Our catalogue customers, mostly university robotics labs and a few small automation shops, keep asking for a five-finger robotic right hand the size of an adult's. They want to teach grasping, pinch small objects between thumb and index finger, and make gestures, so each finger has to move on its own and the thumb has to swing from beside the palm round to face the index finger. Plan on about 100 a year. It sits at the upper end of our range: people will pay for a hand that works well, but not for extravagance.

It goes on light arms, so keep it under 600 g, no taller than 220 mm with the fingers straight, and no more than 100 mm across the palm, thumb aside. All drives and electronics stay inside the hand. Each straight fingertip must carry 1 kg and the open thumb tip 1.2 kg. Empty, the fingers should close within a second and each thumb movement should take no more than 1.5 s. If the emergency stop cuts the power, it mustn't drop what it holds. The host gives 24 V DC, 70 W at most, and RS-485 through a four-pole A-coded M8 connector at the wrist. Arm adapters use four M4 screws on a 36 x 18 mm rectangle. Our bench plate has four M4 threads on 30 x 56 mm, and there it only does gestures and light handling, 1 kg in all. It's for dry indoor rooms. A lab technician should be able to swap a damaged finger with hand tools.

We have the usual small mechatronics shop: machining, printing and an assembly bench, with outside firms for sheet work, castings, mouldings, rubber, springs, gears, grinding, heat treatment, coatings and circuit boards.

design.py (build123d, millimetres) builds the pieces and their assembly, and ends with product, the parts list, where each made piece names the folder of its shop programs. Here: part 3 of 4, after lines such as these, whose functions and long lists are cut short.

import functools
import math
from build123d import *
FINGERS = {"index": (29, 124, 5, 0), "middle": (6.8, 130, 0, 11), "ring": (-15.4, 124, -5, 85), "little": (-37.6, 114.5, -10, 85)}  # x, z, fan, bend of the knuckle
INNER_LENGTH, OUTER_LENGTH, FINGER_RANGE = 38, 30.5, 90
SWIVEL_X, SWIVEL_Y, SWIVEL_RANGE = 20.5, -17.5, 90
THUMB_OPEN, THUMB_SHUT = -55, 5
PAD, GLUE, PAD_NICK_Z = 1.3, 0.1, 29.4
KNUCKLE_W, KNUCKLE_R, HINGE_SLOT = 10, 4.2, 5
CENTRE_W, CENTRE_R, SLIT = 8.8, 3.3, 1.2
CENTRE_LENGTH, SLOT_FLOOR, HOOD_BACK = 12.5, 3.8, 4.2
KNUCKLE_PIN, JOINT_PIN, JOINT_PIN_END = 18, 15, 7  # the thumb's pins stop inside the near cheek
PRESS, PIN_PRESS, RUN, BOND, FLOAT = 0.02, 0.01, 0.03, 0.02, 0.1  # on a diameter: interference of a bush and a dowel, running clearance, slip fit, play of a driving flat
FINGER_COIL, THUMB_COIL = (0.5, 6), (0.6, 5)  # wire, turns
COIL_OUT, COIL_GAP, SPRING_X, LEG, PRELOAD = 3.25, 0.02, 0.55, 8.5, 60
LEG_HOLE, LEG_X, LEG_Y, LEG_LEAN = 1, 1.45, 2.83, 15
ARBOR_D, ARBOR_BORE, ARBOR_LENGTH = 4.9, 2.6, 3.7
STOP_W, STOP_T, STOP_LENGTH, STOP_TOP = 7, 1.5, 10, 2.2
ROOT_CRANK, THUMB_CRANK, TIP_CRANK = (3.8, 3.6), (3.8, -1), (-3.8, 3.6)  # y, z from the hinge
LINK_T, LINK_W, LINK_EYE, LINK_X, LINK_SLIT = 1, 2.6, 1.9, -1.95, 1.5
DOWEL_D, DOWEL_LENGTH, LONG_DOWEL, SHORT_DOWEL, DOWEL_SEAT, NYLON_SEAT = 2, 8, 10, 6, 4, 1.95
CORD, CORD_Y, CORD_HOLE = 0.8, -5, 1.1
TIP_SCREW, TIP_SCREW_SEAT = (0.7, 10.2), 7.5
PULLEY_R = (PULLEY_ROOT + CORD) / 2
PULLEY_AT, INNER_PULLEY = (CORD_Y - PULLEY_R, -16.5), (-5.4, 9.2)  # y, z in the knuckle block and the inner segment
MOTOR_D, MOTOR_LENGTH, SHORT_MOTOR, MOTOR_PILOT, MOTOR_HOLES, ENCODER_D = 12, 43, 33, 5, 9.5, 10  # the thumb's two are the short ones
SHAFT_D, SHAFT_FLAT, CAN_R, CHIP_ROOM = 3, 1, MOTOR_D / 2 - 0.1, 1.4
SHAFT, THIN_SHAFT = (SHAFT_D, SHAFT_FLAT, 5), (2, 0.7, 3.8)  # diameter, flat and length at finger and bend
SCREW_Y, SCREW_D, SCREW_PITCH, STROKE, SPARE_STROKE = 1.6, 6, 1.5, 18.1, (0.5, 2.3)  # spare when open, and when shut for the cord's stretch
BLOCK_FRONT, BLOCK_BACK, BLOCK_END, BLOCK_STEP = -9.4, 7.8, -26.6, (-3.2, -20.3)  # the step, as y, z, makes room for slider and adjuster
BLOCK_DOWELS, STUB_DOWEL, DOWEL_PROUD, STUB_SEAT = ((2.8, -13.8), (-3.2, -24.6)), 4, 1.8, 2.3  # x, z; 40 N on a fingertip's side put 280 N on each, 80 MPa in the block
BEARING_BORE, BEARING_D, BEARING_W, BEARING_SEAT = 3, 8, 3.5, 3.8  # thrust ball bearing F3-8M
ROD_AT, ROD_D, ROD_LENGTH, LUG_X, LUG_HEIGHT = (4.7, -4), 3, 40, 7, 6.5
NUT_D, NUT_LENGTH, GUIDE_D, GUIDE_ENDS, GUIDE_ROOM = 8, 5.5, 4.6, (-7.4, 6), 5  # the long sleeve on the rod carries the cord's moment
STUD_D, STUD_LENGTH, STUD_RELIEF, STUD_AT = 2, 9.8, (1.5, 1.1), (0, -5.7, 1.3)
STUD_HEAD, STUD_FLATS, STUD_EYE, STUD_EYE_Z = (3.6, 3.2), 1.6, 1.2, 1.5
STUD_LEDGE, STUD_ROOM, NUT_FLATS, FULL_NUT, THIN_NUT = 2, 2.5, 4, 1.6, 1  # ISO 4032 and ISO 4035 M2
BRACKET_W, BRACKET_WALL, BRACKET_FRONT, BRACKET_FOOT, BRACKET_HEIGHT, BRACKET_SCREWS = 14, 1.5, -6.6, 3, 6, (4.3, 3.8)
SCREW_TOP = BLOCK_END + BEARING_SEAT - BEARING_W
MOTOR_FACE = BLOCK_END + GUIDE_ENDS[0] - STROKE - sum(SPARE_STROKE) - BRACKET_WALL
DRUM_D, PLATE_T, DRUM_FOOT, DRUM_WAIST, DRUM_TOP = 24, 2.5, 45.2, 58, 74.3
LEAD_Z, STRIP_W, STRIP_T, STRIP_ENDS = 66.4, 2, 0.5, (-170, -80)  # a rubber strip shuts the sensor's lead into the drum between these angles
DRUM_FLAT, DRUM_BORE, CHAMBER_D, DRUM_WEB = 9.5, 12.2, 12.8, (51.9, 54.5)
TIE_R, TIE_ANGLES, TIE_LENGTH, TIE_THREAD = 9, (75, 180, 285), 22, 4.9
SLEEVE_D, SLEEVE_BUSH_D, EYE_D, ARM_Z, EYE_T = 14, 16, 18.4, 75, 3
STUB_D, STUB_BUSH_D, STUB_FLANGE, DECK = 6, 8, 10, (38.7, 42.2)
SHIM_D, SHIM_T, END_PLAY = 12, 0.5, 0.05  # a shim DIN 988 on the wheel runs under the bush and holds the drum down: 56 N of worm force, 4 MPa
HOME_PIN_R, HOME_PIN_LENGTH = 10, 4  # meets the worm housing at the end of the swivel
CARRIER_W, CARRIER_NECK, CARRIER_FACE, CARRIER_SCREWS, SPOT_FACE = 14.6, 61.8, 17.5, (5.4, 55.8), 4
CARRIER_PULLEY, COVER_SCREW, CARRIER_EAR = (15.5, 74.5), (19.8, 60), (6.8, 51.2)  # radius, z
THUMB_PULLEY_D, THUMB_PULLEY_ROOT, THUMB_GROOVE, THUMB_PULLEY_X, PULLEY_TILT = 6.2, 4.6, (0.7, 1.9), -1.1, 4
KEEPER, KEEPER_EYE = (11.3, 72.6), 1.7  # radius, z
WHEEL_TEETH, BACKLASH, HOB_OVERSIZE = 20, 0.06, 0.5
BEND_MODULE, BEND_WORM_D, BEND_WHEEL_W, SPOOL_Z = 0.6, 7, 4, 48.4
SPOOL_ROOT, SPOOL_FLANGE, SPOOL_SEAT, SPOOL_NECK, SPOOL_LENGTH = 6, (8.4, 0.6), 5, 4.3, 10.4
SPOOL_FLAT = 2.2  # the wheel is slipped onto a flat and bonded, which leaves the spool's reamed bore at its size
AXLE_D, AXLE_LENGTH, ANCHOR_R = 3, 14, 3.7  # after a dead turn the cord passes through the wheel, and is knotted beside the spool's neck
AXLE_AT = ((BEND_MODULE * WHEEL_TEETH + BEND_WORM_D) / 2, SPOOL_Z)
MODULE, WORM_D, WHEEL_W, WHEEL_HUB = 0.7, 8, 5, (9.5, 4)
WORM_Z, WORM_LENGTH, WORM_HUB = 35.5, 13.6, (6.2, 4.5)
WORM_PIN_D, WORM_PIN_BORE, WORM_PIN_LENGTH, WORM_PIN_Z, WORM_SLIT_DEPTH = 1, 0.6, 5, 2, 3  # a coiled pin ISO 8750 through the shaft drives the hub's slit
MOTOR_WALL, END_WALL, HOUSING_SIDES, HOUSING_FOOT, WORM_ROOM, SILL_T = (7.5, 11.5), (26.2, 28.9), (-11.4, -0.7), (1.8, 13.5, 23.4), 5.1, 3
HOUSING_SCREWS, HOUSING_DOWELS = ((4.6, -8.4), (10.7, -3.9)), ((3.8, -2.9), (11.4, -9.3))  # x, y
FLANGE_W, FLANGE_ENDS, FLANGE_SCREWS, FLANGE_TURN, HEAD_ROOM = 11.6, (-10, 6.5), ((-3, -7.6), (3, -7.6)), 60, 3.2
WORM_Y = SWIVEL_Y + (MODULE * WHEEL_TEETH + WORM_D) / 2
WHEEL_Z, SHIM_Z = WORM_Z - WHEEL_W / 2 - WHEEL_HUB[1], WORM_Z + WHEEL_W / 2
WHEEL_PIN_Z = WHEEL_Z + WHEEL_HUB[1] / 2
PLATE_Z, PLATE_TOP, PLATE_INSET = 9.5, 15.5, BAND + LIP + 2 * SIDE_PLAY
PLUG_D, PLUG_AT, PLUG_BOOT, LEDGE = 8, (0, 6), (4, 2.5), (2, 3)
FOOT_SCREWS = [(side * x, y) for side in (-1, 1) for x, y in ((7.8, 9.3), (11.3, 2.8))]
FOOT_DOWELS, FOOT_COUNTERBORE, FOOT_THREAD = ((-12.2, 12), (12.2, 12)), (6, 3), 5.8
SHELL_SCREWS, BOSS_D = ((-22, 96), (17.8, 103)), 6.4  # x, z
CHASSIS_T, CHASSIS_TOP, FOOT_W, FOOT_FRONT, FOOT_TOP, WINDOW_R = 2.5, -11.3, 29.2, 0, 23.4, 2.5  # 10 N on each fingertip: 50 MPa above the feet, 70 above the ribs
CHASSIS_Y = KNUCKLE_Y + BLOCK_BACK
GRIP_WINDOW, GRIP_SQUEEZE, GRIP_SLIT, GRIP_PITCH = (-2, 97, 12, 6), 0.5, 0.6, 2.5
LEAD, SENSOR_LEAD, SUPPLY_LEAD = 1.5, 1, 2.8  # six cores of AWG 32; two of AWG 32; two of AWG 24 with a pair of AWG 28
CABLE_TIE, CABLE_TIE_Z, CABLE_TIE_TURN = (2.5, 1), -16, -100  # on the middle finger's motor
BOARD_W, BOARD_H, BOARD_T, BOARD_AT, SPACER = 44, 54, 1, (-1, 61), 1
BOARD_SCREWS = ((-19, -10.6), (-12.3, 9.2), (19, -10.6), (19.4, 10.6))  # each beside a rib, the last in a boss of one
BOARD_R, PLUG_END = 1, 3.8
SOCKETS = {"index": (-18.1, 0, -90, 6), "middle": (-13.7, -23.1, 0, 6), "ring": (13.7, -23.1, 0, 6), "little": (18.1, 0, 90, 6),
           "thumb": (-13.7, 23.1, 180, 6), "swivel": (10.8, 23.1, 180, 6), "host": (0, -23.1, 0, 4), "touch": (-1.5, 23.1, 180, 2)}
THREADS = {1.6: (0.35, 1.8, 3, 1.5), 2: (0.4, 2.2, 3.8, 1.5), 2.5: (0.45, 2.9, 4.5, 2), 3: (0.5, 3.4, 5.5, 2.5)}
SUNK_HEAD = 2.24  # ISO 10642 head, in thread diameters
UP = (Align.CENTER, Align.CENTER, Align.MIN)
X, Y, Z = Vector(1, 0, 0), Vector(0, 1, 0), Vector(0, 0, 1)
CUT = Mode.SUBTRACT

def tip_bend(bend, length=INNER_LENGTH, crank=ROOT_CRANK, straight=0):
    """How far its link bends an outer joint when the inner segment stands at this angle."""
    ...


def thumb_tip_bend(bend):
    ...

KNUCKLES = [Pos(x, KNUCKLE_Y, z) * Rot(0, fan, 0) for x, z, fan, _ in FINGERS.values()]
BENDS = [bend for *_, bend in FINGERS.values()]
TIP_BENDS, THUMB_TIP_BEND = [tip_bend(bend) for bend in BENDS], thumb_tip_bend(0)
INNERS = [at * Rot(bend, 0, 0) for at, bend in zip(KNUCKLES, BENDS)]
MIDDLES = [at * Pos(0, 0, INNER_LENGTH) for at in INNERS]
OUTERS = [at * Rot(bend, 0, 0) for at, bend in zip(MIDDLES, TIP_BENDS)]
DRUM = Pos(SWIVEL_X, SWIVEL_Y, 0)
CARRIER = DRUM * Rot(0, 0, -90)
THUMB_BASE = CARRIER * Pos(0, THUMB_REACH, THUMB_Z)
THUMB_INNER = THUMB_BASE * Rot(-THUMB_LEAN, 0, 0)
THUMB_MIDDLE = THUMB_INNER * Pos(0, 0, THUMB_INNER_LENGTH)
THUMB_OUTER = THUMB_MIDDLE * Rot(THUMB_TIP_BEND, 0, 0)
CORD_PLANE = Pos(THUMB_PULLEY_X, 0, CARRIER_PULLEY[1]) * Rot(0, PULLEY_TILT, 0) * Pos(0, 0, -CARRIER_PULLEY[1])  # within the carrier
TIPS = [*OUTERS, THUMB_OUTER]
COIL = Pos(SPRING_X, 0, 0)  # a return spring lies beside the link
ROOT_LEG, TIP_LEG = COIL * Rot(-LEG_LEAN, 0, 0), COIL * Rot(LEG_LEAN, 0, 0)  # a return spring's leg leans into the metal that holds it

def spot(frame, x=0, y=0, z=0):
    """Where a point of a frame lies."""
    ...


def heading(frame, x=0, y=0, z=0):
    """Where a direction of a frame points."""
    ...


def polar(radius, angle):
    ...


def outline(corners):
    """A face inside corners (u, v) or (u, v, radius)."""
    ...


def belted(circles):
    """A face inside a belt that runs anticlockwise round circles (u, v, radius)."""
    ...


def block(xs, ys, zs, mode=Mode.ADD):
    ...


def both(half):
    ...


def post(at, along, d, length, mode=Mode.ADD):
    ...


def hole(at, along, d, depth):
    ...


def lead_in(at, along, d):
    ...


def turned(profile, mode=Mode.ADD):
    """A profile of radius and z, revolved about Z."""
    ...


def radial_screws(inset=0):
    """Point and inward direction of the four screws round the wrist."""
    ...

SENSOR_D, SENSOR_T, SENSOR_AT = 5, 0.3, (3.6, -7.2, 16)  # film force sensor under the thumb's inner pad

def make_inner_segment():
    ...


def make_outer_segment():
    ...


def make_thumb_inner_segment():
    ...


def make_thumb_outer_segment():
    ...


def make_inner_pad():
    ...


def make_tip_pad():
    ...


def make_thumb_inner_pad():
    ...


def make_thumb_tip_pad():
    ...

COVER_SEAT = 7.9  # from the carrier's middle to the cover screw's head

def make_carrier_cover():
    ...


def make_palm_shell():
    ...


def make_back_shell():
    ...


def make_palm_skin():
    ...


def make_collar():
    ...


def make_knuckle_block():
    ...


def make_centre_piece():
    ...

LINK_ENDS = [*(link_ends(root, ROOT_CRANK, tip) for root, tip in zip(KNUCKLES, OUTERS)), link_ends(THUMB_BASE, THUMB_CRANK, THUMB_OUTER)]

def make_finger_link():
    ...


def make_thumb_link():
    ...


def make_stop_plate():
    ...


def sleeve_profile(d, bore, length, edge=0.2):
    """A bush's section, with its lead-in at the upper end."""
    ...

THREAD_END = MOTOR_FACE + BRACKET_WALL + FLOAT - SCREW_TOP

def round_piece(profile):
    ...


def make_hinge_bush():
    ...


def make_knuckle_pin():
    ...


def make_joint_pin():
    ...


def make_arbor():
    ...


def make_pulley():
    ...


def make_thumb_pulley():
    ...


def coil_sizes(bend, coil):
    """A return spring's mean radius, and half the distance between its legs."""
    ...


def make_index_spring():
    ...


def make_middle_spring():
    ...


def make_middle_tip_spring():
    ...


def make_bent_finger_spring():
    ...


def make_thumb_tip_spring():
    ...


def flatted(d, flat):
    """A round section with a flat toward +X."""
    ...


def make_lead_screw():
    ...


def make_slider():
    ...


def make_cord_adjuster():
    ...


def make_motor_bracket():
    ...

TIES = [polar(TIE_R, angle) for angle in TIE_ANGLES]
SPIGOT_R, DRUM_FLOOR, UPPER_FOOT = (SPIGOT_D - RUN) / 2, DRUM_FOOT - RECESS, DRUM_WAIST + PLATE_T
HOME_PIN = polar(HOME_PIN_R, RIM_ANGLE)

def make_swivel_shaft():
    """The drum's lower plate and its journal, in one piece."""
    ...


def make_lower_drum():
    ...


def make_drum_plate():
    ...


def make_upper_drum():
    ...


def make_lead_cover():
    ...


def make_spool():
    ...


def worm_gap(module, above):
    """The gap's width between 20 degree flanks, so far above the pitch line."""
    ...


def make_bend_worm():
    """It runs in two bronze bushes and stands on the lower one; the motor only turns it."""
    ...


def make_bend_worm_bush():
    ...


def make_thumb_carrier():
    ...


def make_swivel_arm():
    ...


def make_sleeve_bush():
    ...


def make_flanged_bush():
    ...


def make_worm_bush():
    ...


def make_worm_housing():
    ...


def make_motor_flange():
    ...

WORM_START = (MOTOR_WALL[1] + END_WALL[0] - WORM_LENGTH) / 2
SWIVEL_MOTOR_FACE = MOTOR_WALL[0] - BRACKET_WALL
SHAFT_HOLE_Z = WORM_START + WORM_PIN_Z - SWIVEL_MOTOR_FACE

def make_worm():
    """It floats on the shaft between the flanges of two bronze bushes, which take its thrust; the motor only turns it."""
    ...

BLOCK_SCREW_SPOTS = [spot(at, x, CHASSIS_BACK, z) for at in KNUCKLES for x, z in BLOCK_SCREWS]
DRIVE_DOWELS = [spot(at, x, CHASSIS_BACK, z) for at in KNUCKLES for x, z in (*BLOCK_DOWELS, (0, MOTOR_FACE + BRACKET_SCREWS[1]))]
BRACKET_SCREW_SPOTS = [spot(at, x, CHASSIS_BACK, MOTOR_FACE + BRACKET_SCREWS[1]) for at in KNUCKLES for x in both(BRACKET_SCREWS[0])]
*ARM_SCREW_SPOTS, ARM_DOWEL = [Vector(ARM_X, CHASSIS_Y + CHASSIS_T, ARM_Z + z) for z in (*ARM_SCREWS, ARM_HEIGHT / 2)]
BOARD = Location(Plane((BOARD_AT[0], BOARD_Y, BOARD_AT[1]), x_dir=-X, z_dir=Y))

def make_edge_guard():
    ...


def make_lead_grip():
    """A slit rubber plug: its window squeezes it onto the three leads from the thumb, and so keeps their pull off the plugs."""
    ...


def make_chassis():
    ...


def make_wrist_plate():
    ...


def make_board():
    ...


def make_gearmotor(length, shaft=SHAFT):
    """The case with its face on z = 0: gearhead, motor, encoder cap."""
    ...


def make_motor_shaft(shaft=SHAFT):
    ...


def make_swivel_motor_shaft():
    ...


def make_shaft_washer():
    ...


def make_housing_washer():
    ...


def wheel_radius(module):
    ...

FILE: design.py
def throated_wheel(module, worm_d, width):
    """A worm wheel about z = 0: the throat and the involute gaps of 20 degrees wrap round the worm."""
    pitch = module * WHEEL_TEETH / 2
    base, tip = pitch * math.cos(math.radians(20)), wheel_radius(module) + 0.2
    involute = lambda r: math.tan(math.acos(base / r)) - math.acos(base / r)
    sections = []
    for z in (-0.55 * width, 0, 0.55 * width):
        shift = z * z / (worm_d + HOB_OVERSIZE)
        half = lambda r: (worm_gap(module, -shift) + BACKLASH / 2) / (2 * pitch) - involute(pitch) + involute(max(r, base))
        at = lambda r, side: (*polar(r, math.degrees(side * half(r) + z * module / (worm_d * pitch))), z)
        root = pitch - 1.25 * module + shift
        foot = max(base, root + 0.1)
        edges = [Edge.make_line(at(r, -1), at(r, 1)) for r in (root, tip)]
        for side in (-1, 1):
            edges += [Edge.make_line(at(root, side), at(foot, side)), Edge.make_three_point_arc(at(foot, side), at(pitch + 0.2, side), at(tip, side))]
        sections.append(Wire(edges))
    gap = Solid.make_loft(sections)
    Cylinder(wheel_radius(module), width)
    Torus(pitch + worm_d / 2, worm_d / 2 - module, mode=CUT)
    for k in range(WHEEL_TEETH):
        add(gap.rotate(Axis.Z, 360 * (k + 0.5) / WHEEL_TEETH), mode=CUT)


def make_worm_wheel():
    with BuildPart() as piece:
        throated_wheel(MODULE, WORM_D, WHEEL_W)
        post((0, 0, -WHEEL_W / 2), -Z, *WHEEL_HUB)
        hole((0, 0, WHEEL_W), -Z, STUB_D, 20)
        hole((0, -10, WHEEL_PIN_Z - WORM_Z), Y, DOWEL_D, 20)
    return piece.part


def make_bend_wheel():
    with BuildPart() as piece:
        throated_wheel(BEND_MODULE, BEND_WORM_D, BEND_WHEEL_W)
        extrude(flatted(SPOOL_SEAT, SPOOL_FLAT + BOND), BEND_WHEEL_W, both=True, mode=CUT)
        hole((-ANCHOR_R, 0, -BEND_WHEEL_W), Z, CORD_HOLE, 2 * BEND_WHEEL_W)
        for side in (-1, 1):
            lead_in((-ANCHOR_R, 0, side * BEND_WHEEL_W / 2), Z * -side, CORD_HOLE)
    return piece.part


def hexagon(z, flats, length, mode):
    extrude(Plane.XY.offset(z) * outline([polar(flats / math.sqrt(3), 60 * k) for k in range(6)]), length, mode=mode)


def shank(d, length):
    return (0, -length), (0.38 * d, -length), (d / 2, 0.12 * d - length)


def make_cap_screw(d, length):
    _, _, head, key = THREADS[d]
    with BuildPart() as piece:
        turned((*shank(d, length), (d / 2, 0), (head / 2, 0), (head / 2, d, d / 10), (0, d)))
        hexagon(d, key, -0.55 * d, CUT)
    return piece.part


def make_sunk_screw(d, length):
    with BuildPart() as piece:
        turned((*shank(d, length), (d / 2, (1 - SUNK_HEAD) * d / 2), (SUNK_HEAD * d / 2, 0), (0, 0)))
        hexagon(0, {2: 1.3, 2.5: 1.5}[d], -0.45 * d, CUT)
    return piece.part


def make_worm_pin():
    return round_piece(sleeve_profile(WORM_PIN_D + PIN_PRESS, WORM_PIN_BORE, WORM_PIN_LENGTH, 0.1))


def make_nut(height):
    with BuildPart() as piece:
        hexagon(0, NUT_FLATS, height, Mode.ADD)
        hole((0, 0, 0), Z, STUD_D, height)
    return piece.part


def make_dowel(d, length):
    """Ground to m6, and so a press fit in a hole reamed to its nominal size."""
    r = (d + PIN_PRESS) / 2
    return round_piece(((0, 0), (0.4 * d, 0), (r, d / 10), (r, length - d / 10), (0.4 * d, length), (0, length)))


def make_shim():
    return round_piece(((STUB_D / 2 + RUN, 0), (SHIM_D / 2, 0), (SHIM_D / 2, SHIM_T), (STUB_D / 2 + RUN, SHIM_T)))


def make_cable_tie():
    """It straps the sensor's lead, which lies toward +X, to a motor's can."""
    width, thick = CABLE_TIE
    with BuildPart() as piece:
        with Locations(Rot(0, 0, -30) * Pos(CAN_R + thick, 0)):
            Box(3, 4, 4.5, align=(Align.MIN, Align.CENTER, Align.CENTER))
        for more, mode in ((thick, Mode.ADD), (0, CUT)):
            extrude(belted(((0, 0, CAN_R + more), (CAN_R + SENSOR_LEAD / 2, 0, SENSOR_LEAD / 2 + more))), width / 2, both=True, mode=mode)
    return piece.part


def make_insert():
    return round_piece(((1, 0), (1.5, 0), (1.5, -4), (1, -4)))


def make_spacer():
    return round_piece(((1.1, 0), (2, 0), (2, SPACER), (1.1, SPACER)))


def make_host_plug():
    """M8 x 1 panel plug, four poles, A-coded (IEC 61076-2-104); its shoulder is on z = 0."""
    with BuildPart() as piece:
        turned(((0, -8.5), (PLUG_D / 2, -8.5, 0.4), (PLUG_D / 2, PLATE_TOP - PLATE_Z, 0.4), (0, PLATE_TOP - PLATE_Z)))
        post((0, 0, PLATE_TOP - PLATE_Z), Z, *PLUG_BOOT)
        hexagon(0, 10, -2, Mode.ADD)
        hole((0, 0, -2.5), -Z, 5.6, 6)
        for x, y in ((-1.7, -0.5), (1.7, -0.5), (-1.1, 1.4), (1.1, 1.4)):
            post((x, y, -2.5), -Z, 1, 5)
    return piece.part


def make_socket(poles):
    """Pico-Lock header with its mouth toward -Y."""
    with BuildPart() as piece:
        Box(1.5 * poles + 3.7, 6, 2, align=UP)
        block(both(0.75 * poles + 0.8), (-3, 1.5), (0.3, 2), CUT)
    return piece.part


def make_plug(poles):
    with BuildPart() as piece:
        block(both(0.75 * poles + 0.8), (-PLUG_END, 1.5), (0.3, 2))
    return piece.part


def make_force_sensor():
    with BuildPart() as piece:
        Cylinder(SENSOR_D / 2, SENSOR_T, align=UP)
    return piece.part


# Places
def toward(at, way):
    """A place at a point, with its +Z along a way."""
    return Location(Plane(Vector(at), z_dir=way))


def along_hinge(frame, length, y=0, z=0, end=None):
    """A pin's place across a link: centred, or ending at x = end."""
    return frame * Pos(-length / 2 if end is None else end - length, y, z) * Rot(0, 90, 0)


HOME = Location()
HINGES = [*KNUCKLES, *TIPS, THUMB_BASE]  # the slotted half of each hinge
HINGE_WIDTHS = [KNUCKLE_W] * 4 + [CENTRE_W] * 6
SLIDERS = [at * Pos(0, 0, BLOCK_END - SPARE_STROKE[0] - STROKE * bend / FINGER_RANGE) for at, bend in zip(KNUCKLES, BENDS)]
STUDS = [at * Pos(STUD_AT) for at in SLIDERS]
SCREWS = [at * Pos(0, SCREW_Y, SCREW_TOP) for at in KNUCKLES]
LINKS = [Location(Plane(root, x_dir=tip - root, z_dir=heading(at, x=1))) for (root, tip), at in zip(LINK_ENDS, TIPS)]
SPOOL_AXIS = along_hinge(CARRIER, 0, *AXLE_AT)
WORM_AXIS = Location(Plane((0, WORM_Y, WORM_Z), x_dir=Y, z_dir=X))
MOTORS = [*(at * Pos(0, SCREW_Y, MOTOR_FACE) for at in KNUCKLES), DRUM * Pos(0, 0, DRUM_WEB[1]) * Rot(180, 0, 0), WORM_AXIS * Pos(0, 0, SWIVEL_MOTOR_FACE)]
CASES = [*MOTORS[:4], MOTORS[4] * Rot(0, 0, 90), MOTORS[5] * Rot(0, 0, FLANGE_TURN)]
FLANGE, STRAP = MOTORS[5], MOTORS[1] * Pos(0, 0, CABLE_TIE_Z) * Rot(0, 0, CABLE_TIE_TURN)
PULLEY_PINS = CARRIER * CORD_PLANE * Pos(-THUMB_PULLEY_X, 0, 0)
GRIP = Pos(GRIP_WINDOW[0], CHASSIS_Y, GRIP_WINDOW[1])
SOCKET_AT = {name: BOARD * Pos(x, y, BOARD_T) * Rot(0, 0, turn) for name, (x, y, turn, _) in SOCKETS.items()}
MOTOR_SOCKETS = list(SOCKET_AT.values())[:6]

if __name__ == "__main__":
    def copies(piece, places):
        return [place * piece for place in places]

    assembly = Compound(children=[
        HOME * make_wrist_plate(),  # Wrist plate-1
        HOME * make_collar(),  # Collar-1
        HOME * make_chassis(),  # Chassis-1
        Pos(0, CHASSIS_Y + CHASSIS_T, 0) * Rot(90, 0, 0) * make_edge_guard(),  # Edge guard-1
        GRIP * Pos(0, CHASSIS_T, 0) * Rot(90, 0, 0) * make_lead_grip(),  # Lead grip-1
        HOME * make_palm_shell(),  # Palm shell-1
        HOME * make_back_shell(),  # Back shell-1
        HOME * make_palm_skin(),  # Palm skin-1
        *copies(make_inner_segment(), INNERS),  # Inner segment
        *copies(make_outer_segment(), OUTERS),  # Outer segment
        *copies(make_inner_pad(), INNERS),  # Inner pad
        *copies(make_tip_pad(), OUTERS),  # Tip pad
        THUMB_INNER * make_thumb_inner_segment(),  # Thumb inner segment-1
        THUMB_OUTER * make_thumb_outer_segment(),  # Thumb outer segment-1
        THUMB_INNER * make_thumb_inner_pad(),  # Thumb inner pad-1
        THUMB_OUTER * make_thumb_tip_pad(),  # Thumb tip pad-1
        *copies(make_knuckle_block(), KNUCKLES),  # Knuckle block
        *copies(make_centre_piece(), TIPS),  # Centre piece
        *copies(make_stop_plate(), [at * Pos(0, HOOD_BACK + STOP_T, STOP_TOP - STOP_LENGTH / 2) * Rot(90, 0, 0) for at in MIDDLES]),  # Stop plate
        *copies(make_finger_link(), LINKS[:4]),  # Finger link
        LINKS[4] * make_thumb_link(),  # Thumb link-1
        *copies(make_hinge_bush(), [*(at * toward((side * w / 2, 0, 0), X * -side) for at, w in zip(HINGES, HINGE_WIDTHS) for side in (-1, 1)),
                                    *(at * Pos(0, 0, BEARING_W) for at in SCREWS), DRUM * toward((0, 0, DRUM_FLOOR), -Z)]),  # Hinge bush
        *copies(make_knuckle_pin(), [along_hinge(at, KNUCKLE_PIN) for at in INNERS]),  # Knuckle pin
        *copies(make_joint_pin(), [along_hinge(at, JOINT_PIN, end=JOINT_PIN_END) for at in (*MIDDLES, THUMB_INNER, THUMB_MIDDLE)]),  # Joint pin
        *copies(make_arbor(), [at * COIL * toward((ARBOR_LENGTH / 2, 0, 0), -X) for at in HINGES[:9]]),  # Spring arbor
        *copies(make_index_spring(), [KNUCKLES[0] * ROOT_LEG, MIDDLES[0] * ROOT_LEG]),  # Index return spring
        KNUCKLES[1] * ROOT_LEG * make_middle_spring(),  # Middle return spring-1
        MIDDLES[1] * ROOT_LEG * make_middle_tip_spring(),  # Middle tip spring-1
        *copies(make_bent_finger_spring(), [place for k in (2, 3) for place in (KNUCKLES[k] * ROOT_LEG, MIDDLES[k] * ROOT_LEG)]),  # Bent finger return spring
        THUMB_MIDDLE * ROOT_LEG * make_thumb_tip_spring(),  # Thumb tip spring-1
        *copies(make_pulley(), [*(along_hinge(at, 0, *PULLEY_AT) for at in KNUCKLES), *(along_hinge(at, 0, *INNER_PULLEY) for at in INNERS)]),  # Cord pulley
        along_hinge(CARRIER * CORD_PLANE, 0, *CARRIER_PULLEY) * make_thumb_pulley(),  # Thumb pulley-1
        *copies(make_lead_screw(), SCREWS),  # Lead screw
        *copies(make_slider(), SLIDERS),  # Slider
        *copies(make_cord_adjuster(), STUDS),  # Cord adjuster
        *copies(make_nut(FULL_NUT), [at * Pos(*STUD_AT[:2], -NUT_LENGTH - FULL_NUT) for at in SLIDERS]),  # Adjuster nut
        *copies(make_nut(THIN_NUT), [at * Pos(*STUD_AT[:2], STUD_LEDGE - NUT_LENGTH) for at in SLIDERS]),  # Lock nut
        *copies(make_motor_bracket(), [at * Pos(0, 0, MOTOR_FACE) for at in KNUCKLES]),  # Motor bracket
        DRUM * make_swivel_shaft(),  # Swivel shaft-1
        DRUM * make_lower_drum(),  # Lower drum-1
        DRUM * Pos(0, 0, DRUM_WAIST) * make_drum_plate(),  # Drum plate-1
        DRUM * make_upper_drum(),  # Upper drum-1
        DRUM * Pos(0, 0, LEAD_Z) * Rot(0, 0, STRIP_ENDS[0]) * make_lead_cover(),  # Lead cover-1
        DRUM * make_bend_worm(),  # Bend worm-1
        DRUM * Pos(0, 0, DRUM_WEB[0]) * make_bend_worm_bush(),  # Bend worm bush-1
        SPOOL_AXIS * make_spool(),  # Spool-1
        CARRIER * make_thumb_carrier(),  # Thumb carrier-1
        CARRIER * make_carrier_cover(),  # Carrier cover-1
        DRUM * Pos(0, 0, ARM_Z) * make_swivel_arm(),  # Swivel arm-1
        DRUM * toward((0, 0, ARM_Z + EYE_T), -Z) * make_sleeve_bush(),  # Sleeve bush-1
        DRUM * toward((0, 0, DECK[1]), -Z) * make_flanged_bush(),  # Flanged bush-1
        HOME * make_worm_housing(),  # Worm housing-1
        *copies(make_worm_bush(), [WORM_AXIS * toward((0, 0, MOTOR_WALL[1]), -Z), WORM_AXIS * Pos(0, 0, END_WALL[0])]),  # Worm bush
        FLANGE * make_motor_flange(),  # Motor flange-1
        WORM_AXIS * Pos(0, 0, WORM_START) * make_worm(),  # Worm-1
        BOARD * make_board(),  # Control board-1
        *copies(make_gearmotor(MOTOR_LENGTH), MOTORS[:4]),  # Finger motor
        *copies(make_motor_shaft(), MOTORS[:4]),  # Finger motor shaft
        CASES[4] * make_gearmotor(SHORT_MOTOR, THIN_SHAFT),  # Thumb motor-1
        MOTORS[4] * make_motor_shaft(THIN_SHAFT),  # Thumb motor shaft-1
        CASES[5] * make_gearmotor(SHORT_MOTOR),  # Swivel motor-1
        MOTORS[5] * make_swivel_motor_shaft(),  # Swivel motor shaft-1
        DRUM * Pos(0, 0, WORM_Z) * make_worm_wheel(),  # Worm wheel-1
        DRUM * Pos(0, 0, SHIM_Z) * make_shim(),  # Thrust washer-1
        SPOOL_AXIS * make_bend_wheel(),  # Bend wheel-1
        *copies(make_housing_washer(), SCREWS),  # Thrust bearing housing washer
        *copies(make_shaft_washer(), SCREWS),  # Thrust bearing shaft washer
        *copies(make_dowel(ROD_D, ROD_LENGTH), [at * Pos(*ROD_AT, MOTOR_FACE) for at in KNUCKLES]),  # Guide rod
        *copies(make_sunk_screw(2, 6), [at * toward((-TIP_SCREW_SEAT, *TIP_SCREW), -X) for at in TIPS]),  # Tip screw
        *copies(make_dowel(DOWEL_D, DOWEL_LENGTH), [*(along_hinge(at, DOWEL_LENGTH, *PULLEY_AT) for at in KNUCKLES), along_hinge(PULLEY_PINS, DOWEL_LENGTH, *CARRIER_PULLEY)]),  # Pulley pin
        along_hinge(PULLEY_PINS, DOWEL_LENGTH, *KEEPER) * make_dowel(DOWEL_D, DOWEL_LENGTH),  # Keeper pin-1
        *copies(make_dowel(DOWEL_D, LONG_DOWEL), [along_hinge(at, LONG_DOWEL, *INNER_PULLEY) for at in INNERS]),  # Finger pulley pin
        *copies(make_dowel(DOWEL_D, DOWEL_LENGTH), [*(along_hinge(at, DOWEL_LENGTH, *TIP_CRANK) for at in TIPS), along_hinge(THUMB_BASE, DOWEL_LENGTH, *THUMB_CRANK)]),  # Link pin
        *copies(make_dowel(DOWEL_D, LONG_DOWEL), [along_hinge(at, LONG_DOWEL, *ROOT_CRANK) for at in KNUCKLES]),  # Knuckle link pin
        along_hinge(CARRIER, AXLE_LENGTH, *AXLE_AT) * make_dowel(AXLE_D, AXLE_LENGTH),  # Spool axle-1
        DRUM * toward((*HOME_PIN, DRUM_FOOT), -Z) * make_dowel(DOWEL_D, HOME_PIN_LENGTH),  # Stop pin-1
        *copies(make_dowel(DOWEL_D, SHORT_DOWEL), [*(Pos(x, y, PLATE_TOP - SHORT_DOWEL / 2) for x, y in (*FOOT_DOWELS, *HOUSING_DOWELS)), toward(ARM_DOWEL, -Y)]),  # Dowel
        *copies(make_dowel(DOWEL_D, STUB_DOWEL), [toward(at - Y * (CHASSIS_T + DOWEL_PROUD), Y) for at in DRIVE_DOWELS]),  # Drive dowel
        DRUM * toward((0, -DOWEL_LENGTH / 2, WHEEL_PIN_Z), Y) * make_dowel(DOWEL_D, DOWEL_LENGTH),  # Wheel pin-1
        *copies(make_sunk_screw(2, 6), [toward(at, Y) for at in BLOCK_SCREW_SPOTS + ARM_SCREW_SPOTS]),  # Block screw
        *copies(make_sunk_screw(2, 6), [toward(at, Y) for at in BRACKET_SCREW_SPOTS]),  # Bracket screw
        *copies(make_cap_screw(1.6, 4), [at * Pos(x, 0, BRACKET_WALL) for at in CASES for x in both(MOTOR_HOLES / 2)]),  # Motor screw
        *copies(make_cap_screw(2, 5), [FLANGE * toward(at, -Z) for at in FLANGE_SCREWS]),  # Flange screw
        MOTORS[5] * toward((WORM_PIN_LENGTH / 2, 0, SHAFT_HOLE_Z), -X) * make_worm_pin(),  # Worm pin-1
        *copies(make_sunk_screw(2, TIE_LENGTH), [DRUM * toward((x, y, DRUM_FOOT - PLATE_T), -Z) for x, y in TIES]),  # Tie screw
        *copies(make_cap_screw(2, 12), [CARRIER * toward((x, CARRIER_FACE, CARRIER_SCREWS[1]), Y) for x in both(CARRIER_SCREWS[0])]),  # Carrier screw
        CARRIER * toward((-COVER_SEAT, *COVER_SCREW), -X) * make_sunk_screw(2, 8),  # Cover screw-1
        *copies(make_cap_screw(3, 8), [toward((x, y, PLATE_Z + FOOT_COUNTERBORE[1]), -Z) for x, y in HOUSING_SCREWS]),  # Housing screw
        *copies(make_cap_screw(3, 8), [toward((x, y, PLATE_Z + FOOT_COUNTERBORE[1]), -Z) for x, y in FOOT_SCREWS]),  # Foot screw
        *copies(make_sunk_screw(2.5, 8), [toward(at, -inward) for at, inward in radial_screws(GLUE)]),  # Collar screw
        *copies(make_cap_screw(2, 8), [toward((x, CHASSIS_Y + CHASSIS_T + 2, z), Y) for x, z in SHELL_SCREWS]),  # Shell screw
        *copies(make_insert(), [toward((x, CHASSIS_Y, z), Y) for x, z in SHELL_SCREWS]),  # Insert
        *copies(make_spacer(), [BOARD * Pos(x, y, -SPACER) for x, y in BOARD_SCREWS]),  # Board spacer
        *copies(make_cap_screw(2, 5), [BOARD * Pos(x, y, BOARD_T) for x, y in BOARD_SCREWS]),  # Board screw
        Pos(*PLUG_AT, PLATE_Z) * make_host_plug(),  # Host connector-1
        *copies(make_socket(6), MOTOR_SOCKETS),  # Motor socket
        *copies(make_plug(6), MOTOR_SOCKETS),  # Motor plug
        SOCKET_AT["host"] * make_socket(4),  # Supply socket-1
        SOCKET_AT["host"] * make_plug(4),  # Supply plug-1
        SOCKET_AT["touch"] * make_socket(2),  # Sensor socket-1
        SOCKET_AT["touch"] * make_plug(2),  # Sensor plug-1
        THUMB_INNER * toward(SENSOR_AT, -Y) * make_force_sensor(),  # Force sensor-1
        STRAP * make_cable_tie(),  # Cable tie-1
    ])

    def named(piece, *numbers):
        return [f"{piece}-{n}" for n in numbers]

    def pair(piece, n):
        return named(piece, 2 * n - 1, 2 * n)

    def thread(d, start, end, male=False, pitch=None):
        return {"male": male, "d": d, "pitch": pitch or THREADS[d][0], "from": start, "to": end}

    def made(folder, material, finish, **more):
        return {"folder": folder, "material": material, "finish": finish, **more}

    def gearmotor(name, watts, ohms, ratio, grams, shaft_grams=0.7):
        unit = f"12 mm coreless DC gear motor 24 V {watts} W, {ohms} ohm, 12 mN m/A, planetary {ratio}:1, with Hall encoder"
        return {name: {"bought": unit, "finish": "steel", "material": "steel", "grams": grams,
                       "threads": [thread(1.6, (x, 0, 0), (x, 0, -3.2)) for x in both(MOTOR_HOLES / 2)]},
                f"{name} shaft": {"bought": unit, "finish": "steel", "material": "steel", "grams": shaft_grams}}

    def connector(name, poles):
        unit = {"bought": f"Molex Pico-Lock 1.5 keyed connector, {poles} poles, 3 A, socket and plug", "material": "PA6", "grams": 0.2}
        return {f"{name} socket": {**unit, "finish": "black plastic"}, f"{name} plug": {**unit, "finish": "#e8e0cc plastic"}}

    ALUMINIUM, BRONZE, BRASS = "aluminium 6061-T6", "phosphor bronze", "brass C360"
    WHITE, GREY_RUBBER, BLACK_ANODISED = "#f6f6f8 plastic", "#47474c rubber", "#19191b anodised"
    pieces = {
        "Collar": made("collar", "resin", "clear"),
        "Control board": made("control_board", "FR4", "green plastic"),
        "Palm skin": made("palm_skin", "rubber NBR", "#232326 rubber"),
        **{name: made(name.lower().replace(" ", "_"), material, finish) for material, finish, names in (
            ("PA12", WHITE, ("Palm shell", "Back shell", "Inner segment", "Outer segment", "Thumb inner segment", "Thumb outer segment", "Carrier cover")),
            ("rubber NBR", GREY_RUBBER, ("Inner pad", "Tip pad", "Thumb inner pad", "Thumb tip pad")),
            ("rubber NBR", "black rubber", ("Edge guard", "Lead grip", "Lead cover")),
            ("stainless steel 420", "stainless steel", ("Knuckle pin", "Joint pin", "Worm", "Bend worm", "Swivel shaft")),
            ("stainless spring steel 301", "stainless steel", ("Finger link", "Thumb link")),
            (ALUMINIUM, "aluminium", ("Wrist plate", "Chassis", "Knuckle block", "Centre piece", "Motor bracket", "Swivel arm", "Worm housing")),
            (ALUMINIUM, BLACK_ANODISED, ("Lower drum", "Upper drum", "Thumb carrier")),
            ("aluminium 5052-H32", "aluminium", ("Drum plate", "Motor flange")),
            (BRONZE, "bronze", ("Hinge bush", "Sleeve bush", "Flanged bush", "Worm bush", "Bend worm bush", "Spool")),
            (BRASS, "brass", ("Cord pulley", "Thumb pulley")),
            ("brass C260", "brass", ("Stop plate",)),
            ("acetal (POM)", "white plastic", ("Spring arbor",)),
            ("spring steel", "steel", ("Index return spring", "Middle return spring", "Middle tip spring", "Bent finger return spring", "Thumb tip spring")),
        ) for name in names},
        "Lead screw": made("lead_screw", "stainless steel 303", "stainless steel", threads=[thread(SCREW_D, (0, 0, 0), (0, 0, THREAD_END), True, SCREW_PITCH)]),
        "Cord adjuster": made("cord_adjuster", "stainless steel 303", "stainless steel", threads=[thread(STUD_D, (0, 0, -STUD_RELIEF[1]), (0, 0, -STUD_LENGTH), True)]),
        "Slider": made("slider", BRONZE, "bronze", threads=[thread(SCREW_D, (0, SCREW_Y, 0), (0, SCREW_Y, -NUT_LENGTH), pitch=SCREW_PITCH)]),
        **gearmotor("Finger motor", 8, 17, 17, 20), **gearmotor("Thumb motor", 3.5, 40, 24, 15, 0.25), **gearmotor("Swivel motor", 3.5, 40, 64, 15),
        **connector("Motor", 6), **connector("Supply", 4), **connector("Sensor", 2),
        **{f"Thrust bearing {which} washer": {"bought": "thrust ball bearing F3-8M, 3 x 8 x 3.5", "finish": "steel", "material": "steel", "grams": grams}
           for which, grams in (("housing", 0.3), ("shaft", 0.55))},
        **{name: {"bought": f"throated bronze worm wheel, module {module}, {WHEEL_TEETH} teeth, {bore}", "finish": "bronze", "material": BRONZE, "grams": grams}
           for name, module, bore, grams in (("Worm wheel", MODULE, "bore 6, hub cross-drilled", 7.2), ("Bend wheel", BEND_MODULE, "bore 5, web drilled", 3.4))},
        **{name: {"bought": size} for name, size in {
            "Dowel": "ISO2338 2x6", "Stop pin": "ISO2338 2x4", "Wheel pin": "ISO2338 2x8", "Block screw": "ISO10642 M2x6", "Bracket screw": "ISO10642 M2x6",
            "Motor screw": "ISO4762 M1.6x4", "Flange screw": "ISO4762 M2x5", "Tip screw": "ISO10642 M2x6",
            "Tie screw": "ISO10642 M2x22", "Carrier screw": "ISO4762 M2x12", "Cover screw": "ISO10642 M2x8", "Housing screw": "ISO4762 M3x8",
            "Foot screw": "ISO4762 M3x8", "Shell screw": "ISO4762 M2x8", "Board screw": "ISO4762 M2x5", "Insert": "INSERT M2x4",
            "Adjuster nut": "ISO4032 M2", "Lock nut": "ISO4035 M2"}.items()},
        **{name: {"bought": f"hardened and ground dowel pin {size}, ISO 8734", "finish": "steel", "material": "bearing steel 100Cr6", "grams": grams} for size, grams, names in (
            ("2 x 4", 0.1, ("Drive dowel",)), ("2 x 8", 0.2, ("Pulley pin", "Link pin", "Keeper pin")), ("2 x 10", 0.25, ("Finger pulley pin", "Knuckle link pin")),
            ("3 x 14", 0.8, ("Spool axle",)), ("3 x 40", 2.2, ("Guide rod",))) for name in names},
        "Collar screw": {"bought": "ISO10642 M2.5x8", "finish": "steel"},
        "Worm pin": {"bought": "coiled spring pin 1 x 5, ISO 8750", "finish": "steel", "material": "spring steel", "grams": 0.02},
        "Thrust washer": {"bought": "hardened shim washer 6 x 12 x 0.5, DIN 988", "finish": "steel", "material": "spring steel", "grams": 0.3},
        "Cable tie": {"bought": "cable tie 2.5 x 100, cut off", "finish": "black plastic", "material": "PA6", "grams": 0.2},
        "Board spacer": {"bought": "nylon spacer 4 x 2.2 x 1", "finish": "white plastic", "material": "PA6", "grams": 0.01},
        "Host connector": {"bought": "M8 panel plug, 4 poles, 30 V 4 A: DC power inlet and RS-485", "finish": "nickel", "material": "brass", "grams": 4,
                           "threads": [thread(PLUG_D, (0, 0, 0), (0, 0, PLATE_TOP - PLATE_Z), True, 1)]},
        "Force sensor": {"bought": "film force sensor, 5 mm, 20 N", "finish": "black plastic", "material": "PET", "grams": 0.05},
    }

    def hinge(name, on, moves, frame, axis=(1, 0, 0), **more):
        return {"name": name, "type": "hinge", "on": on, "moves": moves, "at": frame.position, "axis": heading(frame, *axis), **more}

    def put(what, frame, way, travel):
        return {"put": [what] if isinstance(what, str) else what, "from": heading(frame, *way), "travel": travel}

    def first(what):
        return {"put": [what] if isinstance(what, str) else what}

    def group(name, *steps):
        return {"group": name, "steps": list(steps)}

    def bushed(n):
        """The two bushes of hinge n go into its lugs from outside."""
        return [put(bush, HINGES[n - 1], X * side, 6) for bush, side in zip(pair("Hinge bush", n), (-1, 1))]

    def sprung(n, spring, way):
        """The spring of hinge n goes into the slot on its arbor, one leg first."""
        return [group(f"spring {n}", first(spring), put(f"Spring arbor-{n}", HINGES[n - 1], X, 8)), put(f"@spring {n}", HINGES[n - 1], way, 16)]

    def torsion(copy, on, moves, frame, bend, coil=FINGER_COIL):
        radius, half = coil_sizes(bend, coil)
        return {"copy": copy, "from": [on, spot(frame, -half, radius, -LEG)], "to": [moves, spot(frame * Rot(bend + 2 * LEG_LEAN, 0, 0), half, radius, LEG)]}

    # What the five digits share. Each entry: segments, pads, hinge pins, link and its root pin, springs
    RETURN_SPRINGS = [pair("Index return spring", 1), ("Middle return spring-1", "Middle tip spring-1"), pair("Bent finger return spring", 1), pair("Bent finger return spring", 2)]

    DIGITS = {name: (*(f"{piece}-{n}" for piece in ("Inner segment", "Outer segment", "Inner pad", "Tip pad", "Knuckle pin", "Joint pin", "Finger link", "Knuckle link pin")), *RETURN_SPRINGS[n - 1])
              for n, name in enumerate(FINGERS, 1)}
    DIGITS["thumb"] = ("Thumb inner segment-1", "Thumb outer segment-1", "Thumb inner pad-1", "Thumb tip pad-1", "Joint pin-5", "Joint pin-6", "Thumb link-1", "Link pin-6", None, "Thumb tip spring-1")
    bodies, joins, joints, loops, couples, drives, springs, stops, digit_steps, drive_steps = {"palm": []}, [], [], [], [], [], [], [], {}, []
    link_joints = []
    for n, (name, (inner, outer, inner_pad, tip_pad, root_pin, tip_pin, link, link_pin, root_spring, tip_spring)) in enumerate(DIGITS.items(), 1):
        is_thumb = name == "thumb"
        at, tip, centre, eye = [*INNERS, THUMB_INNER][n - 1], TIPS[n - 1], f"Centre piece-{n}", LINKS[n - 1] * Pos(0, 0, LINK_T / 2)
        root, base, inlay = (10, "Thumb carrier-1", "Force sensor-1") if is_thumb else (n, f"Knuckle block-{n}", f"Stop plate-{n}")
        pulley = [] if is_thumb else [f"Cord pulley-{4 + n}", f"Finger pulley pin-{n}"]
        bodies[f"{name} inner"] = [inner, inner_pad, root_pin, tip_pin, tip_spring, inlay, f"Spring arbor-{4 + n}", *pulley]
        bodies[f"{name} outer"] = [outer, tip_pad, centre, f"Tip screw-{n}", f"Link pin-{n}", *pair("Hinge bush", 4 + n)]
        bodies[f"{name} link"] = [link]
        joins += [[inner_pad, inner, "glue"], [tip_pad, outer, "glue"], [inlay, inner, "glue"], *([pin, inner, "press"] for pin in (root_pin, tip_pin, *pulley[1:])),
                  *([part, centre, "press"] for part in (f"Link pin-{n}", *pair("Hinge bush", 4 + n))),
                  *([part, base, "press"] for part in (link_pin, f"Pulley pin-{n}", *pair("Hinge bush", root)))]
        link_joints.append(hinge(f"{name} link", "drum" if is_thumb else "palm", f"{name} link", eye, Z))
        loops.append({"between": [f"{name} link", f"{name} outer"], "at": spot(tip, LINK_X, *TIP_CRANK), "axis": heading(tip, x=1)})
        over_link = [heading(at, z=1) * 46] if is_thumb else [heading(at, z=1) * (8.2 if BENDS[n - 1] < 45 else 3.5), heading(eye, x=1) * 46]
        digit_steps[name] = [
            *([] if is_thumb else sprung(root, root_spring, heading(ROOT_LEG, z=1))), put(link, eye, X, 10), put(link_pin, at, -X, 12),
            group(name, first(inner), *(put(part, at, way, 16) for part, way in zip(pulley, (-Y, -X))), *([] if is_thumb else [put(inlay, at, Z, 15)])),
            {"put": [f"@{name}"], "path": over_link}, put(root_pin, at, -X, 22), *([put(inlay, at, -Y, 5)] if is_thumb else []), put(inner_pad, at, -Y, 10),
            group(f"{name} tip",
                  first(outer), group(f"{name} centre", first(centre), *bushed(4 + n), *sprung(4 + n, tip_spring, heading(TIP_LEG, z=-1))),
                  put(f"@{name} centre", tip, -Y, 16), put(f"Tip screw-{n}", tip, -X, 10), put(tip_pad, tip, (0, -1, 0.4), 16)),
            put(f"@{name} tip", at, (0, -0.25, 1) if is_thumb else Z, 20), put([tip_pin, f"Link pin-{n}"], at, -X, 20)]

    # Fingers. 12 mN m/A, less 0.01 A idle, x 17 x 0.8 on the greased screw, at 42% with the guide's friction: 120 N of cord at the rated 0.43 A, 143 N at 0.51 A; then the screw's lead of 5.2 degrees holds.
    # The link makes both joints one axis. Its cord travel is least when straight, 8.9 mm a radian of the knuckle, and the ratings take that; 1 kg on the straight tip asks 110 N.
    # 115 degrees a second are 15,700 rpm and 19.8 V, which leaves 0.25 A, 68 N; at 0.43 A a finger still makes 97, with 3.1 W in its winding. The cords' couples give the mean ratios
    for k, name in enumerate(FINGERS):
        n, at, bend = k + 1, KNUCKLES[k], BENDS[k]
        travel, per_degree = [-bend, FINGER_RANGE - bend], STROKE / FINGER_RANGE
        stroke = [per_degree * travel[0] - SPARE_STROKE[0], per_degree * travel[1] + SPARE_STROKE[1]]
        motor, shaft, screw, slider, knuckle, bracket = (f"{piece}-{n}" for piece in ("Finger motor", "Finger motor shaft", "Lead screw", "Slider", "Knuckle block", "Motor bracket"))
        bearing, bush = [f"Thrust bearing {which} washer-{n}" for which in ("housing", "shaft")], f"Hinge bush-{20 + n}"
        stud, nut, lock_nut = (f"{piece}-{n}" for piece in ("Cord adjuster", "Adjuster nut", "Lock nut"))
        bodies[f"{name} inner"].append(f"Spring arbor-{n}")
        bodies[f"{name} slider"] = [slider, stud, nut, lock_nut]
        bodies[f"{name} screw"] = [screw, shaft, bearing[1]]
        joins += [[bearing[0], knuckle, "glue"], [bush, knuckle, "press"], [f"Guide rod-{n}", bracket, "glue"]]
        joints += [hinge(f"{name} knuckle", "palm", f"{name} inner", at, range=travel, **({"after": {"thumb bend": THUMB_OPEN}} if name == "index" else {})),
                   hinge(f"{name} middle joint", f"{name} inner", f"{name} outer", MIDDLES[k], range=[-TIP_BENDS[k], tip_bend(FINGER_RANGE) - TIP_BENDS[k]]),
                   {**hinge(f"{name} slider", "palm", f"{name} slider", SLIDERS[k] * Pos(*ROD_AT, sum(GUIDE_ENDS) / 2), -Z, range=stroke), "type": "slide"},
                   hinge(f"{name} screw", "palm", f"{name} screw", SCREWS[k], Z)]
        couples += [{"follows": f"{name} slider", "drive": f"{name} knuckle", "ratio": per_degree, "cable": True},
                    {"follows": f"{name} screw", "drive": f"{name} slider", "ratio": 360 / SCREW_PITCH, "between": [screw, slider]}]
        drives.append({"joint": f"{name} knuckle", "by": [motor, shaft], "rated": 1.05, "peak": 1.25, "speed": 115, "brake": False})
        springs += [torsion(RETURN_SPRINGS[k][0], "palm", f"{name} inner", at * ROOT_LEG, bend),
                    torsion(RETURN_SPRINGS[k][1], f"{name} inner", f"{name} outer", MIDDLES[k] * ROOT_LEG, TIP_BENDS[k])]
        stops += [{"joint": f"{name} slider", "at": stroke[0], "between": [slider, knuckle]},
                  {"joint": f"{name} slider", "at": stroke[1], "between": [slider, bracket]},
                  {"joint": f"{name} knuckle", "at": travel[0], "between": [f"Outer segment-{n}", f"Stop plate-{n}"]},
                  {"joint": f"{name} knuckle", "at": travel[1], "between": [f"Inner segment-{n}", knuckle]}]
        drive_steps += [
            group(f"{name} drive",
                  first(bracket), put(f"Guide rod-{n}", at, Z, 12), put([motor, shaft], at, -Z, 15), put(pair("Motor screw", n), at, Z, 45),
                  group(f"{name} nut",
                        first(screw), put(slider, at, -Z, 36), group(f"{name} adjuster", first(stud), put(lock_nut, at, -Z, 8)), put(f"@{name} adjuster", at, Z, 16), put(nut, at, -Z, 8)),
                  put(f"@{name} nut", at, Z, 42),
                  group(f"{name} block",
                        first(knuckle), *bushed(n), put(f"Cord pulley-{n}", at, -Y, 10), put(f"Pulley pin-{n}", at, -X, 14), put(bush, at, -Z, 10), put(bearing, at, -Z, 10)),
                  put(f"@{name} block", at, Z, 12), *(digit_steps.pop(name) if name in ("index", "middle") else ())),
            put(f"@{name} drive", at, -Y, 30), put(pair("Block screw", n) + pair("Bracket screw", n), at, Y, 12)]

    # Thumb, rated at 0.26 A and limited to 0.32 A; a greased worm with its thrust face gives 35%. The listed speeds are 16,000 rpm and 20.1 V at most, which leaves 0.1 A;
    # 0.26 A leave two thirds of them, with 2.7 W in the winding for the second of a grip.
    # Bend: 12 mN m/A x 24 x 0.8 x 20 on the 3.4 mm spool, 118 and 147 N of cord at 9.3 mm a radian or more; 1.2 kg on the open tip asks 102 N. Swivel: 12 mN m/A x 64 x 0.73 x 20.
    bodies["drum"] = ["Swivel shaft-1", "Lower drum-1", "Drum plate-1", "Upper drum-1", "Thumb motor-1", "Thumb carrier-1", "Carrier cover-1", "Cover screw-1", "Worm wheel-1", "Wheel pin-1", "Stop pin-1",
                      "Spool axle-1", "Thumb pulley-1", "Pulley pin-5", "Keeper pin-1", "Link pin-6", "Bend worm bush-1", "Thrust washer-1", "Lead cover-1",
                      *named("Hinge bush", 19, 20, 25), *pair("Motor screw", 5), *pair("Carrier screw", 1), *named("Tie screw", 1, 2, 3)]
    bodies["spool"] = ["Spool-1", "Bend wheel-1"]
    bodies["bend worm"] = ["Bend worm-1", "Thumb motor shaft-1"]
    bodies["worm"] = ["Worm-1", "Swivel motor shaft-1", "Worm pin-1"]
    joints += [hinge("thumb swivel", "palm", "drum", DRUM * Pos(0, 0, DRUM_WAIST), -Z, range=[0, SWIVEL_RANGE]),
               hinge("thumb bend", "drum", "thumb inner", THUMB_BASE, range=[THUMB_OPEN, THUMB_SHUT]),
               hinge("thumb outer joint", "thumb inner", "thumb outer", THUMB_MIDDLE, range=[-THUMB_TIP_BEND, thumb_tip_bend(THUMB_SHUT) - THUMB_TIP_BEND]),
               hinge("thumb spool", "drum", "spool", SPOOL_AXIS, -Z), hinge("bend worm", "drum", "bend worm", DRUM * Pos(0, 0, SPOOL_Z), -Z),
               hinge("worm", "palm", "worm", WORM_AXIS * Pos(0, 0, SWIVEL_X), Z), *link_joints]
    couples += [{"follows": "thumb spool", "drive": "thumb bend", "ratio": 3.25, "cable": True},
                {"follows": "bend worm", "drive": "thumb spool", "ratio": WHEEL_TEETH, "between": ["Bend worm-1", "Bend wheel-1"]},
                {"follows": "worm", "drive": "thumb swivel", "ratio": -WHEEL_TEETH, "between": ["Worm-1", "Worm wheel-1"]}]
    drives += [{"joint": "thumb swivel", "by": ["Swivel motor-1", "Swivel motor shaft-1"], "rated": 0.95, "peak": 1.2, "speed": 75, "brake": False},
               {"joint": "thumb bend", "by": ["Thumb motor-1", "Thumb motor shaft-1"], "rated": 1.05, "peak": 1.3, "speed": 60, "brake": False}]
    springs.append(torsion("Thumb tip spring-1", "thumb inner", "thumb outer", THUMB_MIDDLE * ROOT_LEG, THUMB_TIP_BEND, THUMB_COIL))
    stops += [{"joint": "thumb swivel", "at": SWIVEL_RANGE, "between": ["Stop pin-1", "Worm housing-1"]},
              {"joint": "thumb bend", "at": THUMB_OPEN, "between": ["Centre piece-5", "Thumb inner segment-1"]},
              {"joint": "thumb bend", "at": THUMB_SHUT, "between": ["Thumb inner segment-1", "Thumb carrier-1"]}]
    CHASSIS_DOWELS = ["Dowel-5", *named("Drive dowel", *range(1, len(DRIVE_DOWELS) + 1))]
    CONNECTORS = [[f"{kind} socket-{n}", f"{kind} plug-{n}"] for kind, count in (("Motor", 6), ("Supply", 1), ("Sensor", 1)) for n in range(1, count + 1)]
    joins += [["Palm skin-1", "Palm shell-1", "glue"], ["Sleeve bush-1", "Swivel arm-1", "press"], ["Spool axle-1", "Thumb carrier-1", "press"], ["Spool-1", "Bend wheel-1", "glue"],
              ["Edge guard-1", "Chassis-1", "glue"], ["Lead grip-1", "Chassis-1", "press"], ["Keeper pin-1", "Thumb carrier-1", "press"], ["Bend worm bush-1", "Lower drum-1", "glue"],
              ["Lead cover-1", "Upper drum-1", "glue"], ["Cable tie-1", "Finger motor-2", "tie"], ["Worm pin-1", "Swivel motor shaft-1", "press"],
              *([dowel, "Wrist plate-1", "press"] for dowel in named("Dowel", 1, 2, 3, 4)), *([dowel, "Chassis-1", "press"] for dowel in CHASSIS_DOWELS),
              *([part, "Swivel shaft-1", "press"] for part in ("Wheel pin-1", "Stop pin-1", "Hinge bush-25")),
              *([bush, "Worm housing-1", "press"] for bush in ("Flanged bush-1", *pair("Worm bush", 1))),
              *([insert, "Palm shell-1", "press"] for insert in pair("Insert", 1)),  # knurled, and melted in with a hot tip
              *([socket, "Control board-1", "solder"] for socket, _ in CONNECTORS)]

    # Each finger is strung on the bench with its drive, and comes off with it by four screws once shells and board are off. The thumb comes off with carrier, spool and cord by two.
    # An adjuster is set so that its cord comes taut on the straight finger; to take up creep it is reached from the front, with the shells off.
    # The sensor's lead is bonded into the drum before the palm shell goes on. The thumb's three plugs pass the chassis' empty window; then the grip is slipped over their leads and pressed in.
    # All screws in metal go in with threadlocker, which the joins don't list
    order = [
        first("Wrist plate-1"), put(named("Dowel", 1, 2, 3, 4), HOME, Z, 10), put("Host connector-1", HOME, -Z, 15),
        group("chassis", first("Chassis-1"), put(["Edge guard-1", *CHASSIS_DOWELS[1:]], HOME, Y, 8)), put("@chassis", HOME, Z, 20), put(named("Foot screw", 1, 2, 3, 4), HOME, -Z, 15), *drive_steps,
        group("swivel",
              first("Worm housing-1"), put("Flanged bush-1", HOME, Z, 10),
              *({"put": [bush], "path": [X * way, Y * 15]} for bush, way in zip(pair("Worm bush", 1), (5, -5))),
              put("Worm-1", HOME, Y, 15),
              group("swivel motor", first(["Swivel motor-1", "Swivel motor shaft-1"]), put("Motor flange-1", HOME, X, 30), put(pair("Motor screw", 6), HOME, X, 30)),
              put("@swivel motor", HOME, -X, 30), put(pair("Flange screw", 1), HOME, -X, 45), put("Worm pin-1", HOME, Y, 10),
              put("Worm wheel-1", HOME, -Y, 20), put("Thrust washer-1", HOME, -Y, 20),
              group("drum",
                    first("Lower drum-1"), put("Bend worm bush-1", HOME, -Z, 12), put("Drum plate-1", HOME, Z, 8), put("Upper drum-1", HOME, Z, 8),
                    put(["Thumb motor-1", "Thumb motor shaft-1"], HOME, Z, 32), put(pair("Motor screw", 5), HOME, -Z, 15), put("Bend worm-1", HOME, -Z, 12),
                    group("swivel shaft", first("Swivel shaft-1"), put(["Hinge bush-25", "Stop pin-1"], HOME, Z, 8)),
                    put("@swivel shaft", HOME, -Z, 10), put(named("Tie screw", 1, 2, 3), HOME, -Z, 40), put("Lead cover-1", HOME, polar(1, sum(STRIP_ENDS) / 2), 8)),
              put("@drum", HOME, Z, 20), put("Wheel pin-1", HOME, -Y, 20)),
        {"put": ["@swivel"], "path": [Z * 4, -Y * 40]}, put(pair("Housing screw", 1), HOME, -Z, 15),
        group("arm", first("Swivel arm-1"), put("Sleeve bush-1", HOME, Z, 15)), {"put": ["@arm"], "path": [Z * 13, -Y * 40]}, put("Dowel-5", HOME, Y, 10), put(pair("Block screw", 5), HOME, Y, 12),
        {"put": ["Cable tie-1"], "in_place": "tied"},
        group("palm shell", first("Palm shell-1"), put(pair("Insert", 1), HOME, Y, 10), put("Palm skin-1", HOME, -Y, 40)), put("@palm shell", HOME, -Y, 50),
        group("carrier",
              first("Thumb carrier-1"), *bushed(10), put("Thumb pulley-1", CARRIER, -Y, 12), put(["Pulley pin-5", "Keeper pin-1"], PULLEY_PINS, -X, 14),
              group("spool", first("Spool-1"), put("Bend wheel-1", CARRIER, X, 10)), put("@spool", CARRIER, -Z, 15), put("Spool axle-1", CARRIER, -X, 18)),
        put("@carrier", HOME, X, 20), put(pair("Carrier screw", 1), HOME, X, 20), put("Carrier cover-1", HOME, X, 25), put("Cover screw-1", HOME, Y, 10),
        *(step for steps in digit_steps.values() for step in steps),
        put("Lead grip-1", HOME, Y, 8), put(named("Board spacer", 1, 2, 3, 4), HOME, Y, 10),
        group("board", first("Control board-1"), *(put(unit, HOME, Y, 8) for unit in CONNECTORS)), put("@board", HOME, Y, 15),
        put(named("Board screw", 1, 2, 3, 4), HOME, Y, 10), put("Back shell-1", HOME, Y, 30), put(pair("Shell screw", 1), HOME, Y, 20),
        put("Collar-1", HOME, -Z, 25), *(put(f"Collar screw-{n}", HOME, -inward, 15) for n, (_, inward) in enumerate(radial_screws(), 1))]

    def via(body, frame, at, way):
        return [body, spot(frame, *at), heading(frame, *way)]

    def cable(d, finish, *through):
        return {"d": d, "finish": finish, "through": list(through)}

    def finger_cord(k, name):
        """From its eye in the adjuster, behind both pulleys, to its eye on the tip's link pin."""
        pulley = INNERS[k] * Pos(0, *INNER_PULLEY)
        wrap = (-BENDS[k], -BENDS[k] / 2, 0) if BENDS[k] > 45 else (0,)
        return cable(CORD, CORD_FINISH, via(f"{name} slider", STUDS[k], (0, 0, STUD_HEAD[1]), Z), via("palm", KNUCKLES[k], (0, CORD_Y, PULLEY_AT[1]), Z),
                     *(via(f"{name} inner", pulley * Rot(angle, 0, 0), (0, PULLEY_R, 0), Z) for angle in wrap),
                     via(f"{name} inner", MIDDLES[k], (0, TIP_CRANK[0], -LEG), Z), cord_eye(name, OUTERS[k], TIP_BENDS[k]))

    def cord_eye(name, tip, bend):
        return via(f"{name} outer", tip * Pos(0, *TIP_CRANK) * Rot(-bend, 0, 0), (0, 0, -DOWEL_D / 2), Z)

    def plugged(name):
        return via("palm", SOCKET_AT[name], (0, -PLUG_END, 1.1), Y)

    def from_motor(k):
        return via("palm", MOTORS[k], (0, 0, -MOTOR_LENGTH), -Z)

    def from_cap(k, turn, body="palm"):
        """A lead that is laid out through the side of its encoder cap."""
        return via(body, MOTORS[k] * Rot(0, 0, turn), (ENCODER_D / 2, 0, 1.9 - (MOTOR_LENGTH if k < len(FINGERS) else SHORT_MOTOR)), X)

    def gripped(place):
        return via("palm", GRIP, (place * GRIP_PITCH, CHASSIS_T / 2, 0), Y)

    def inside(*points):
        return [via("palm", HOME, at, way) for at, way in points]

    CORD_FINISH = "#35322f fabric"
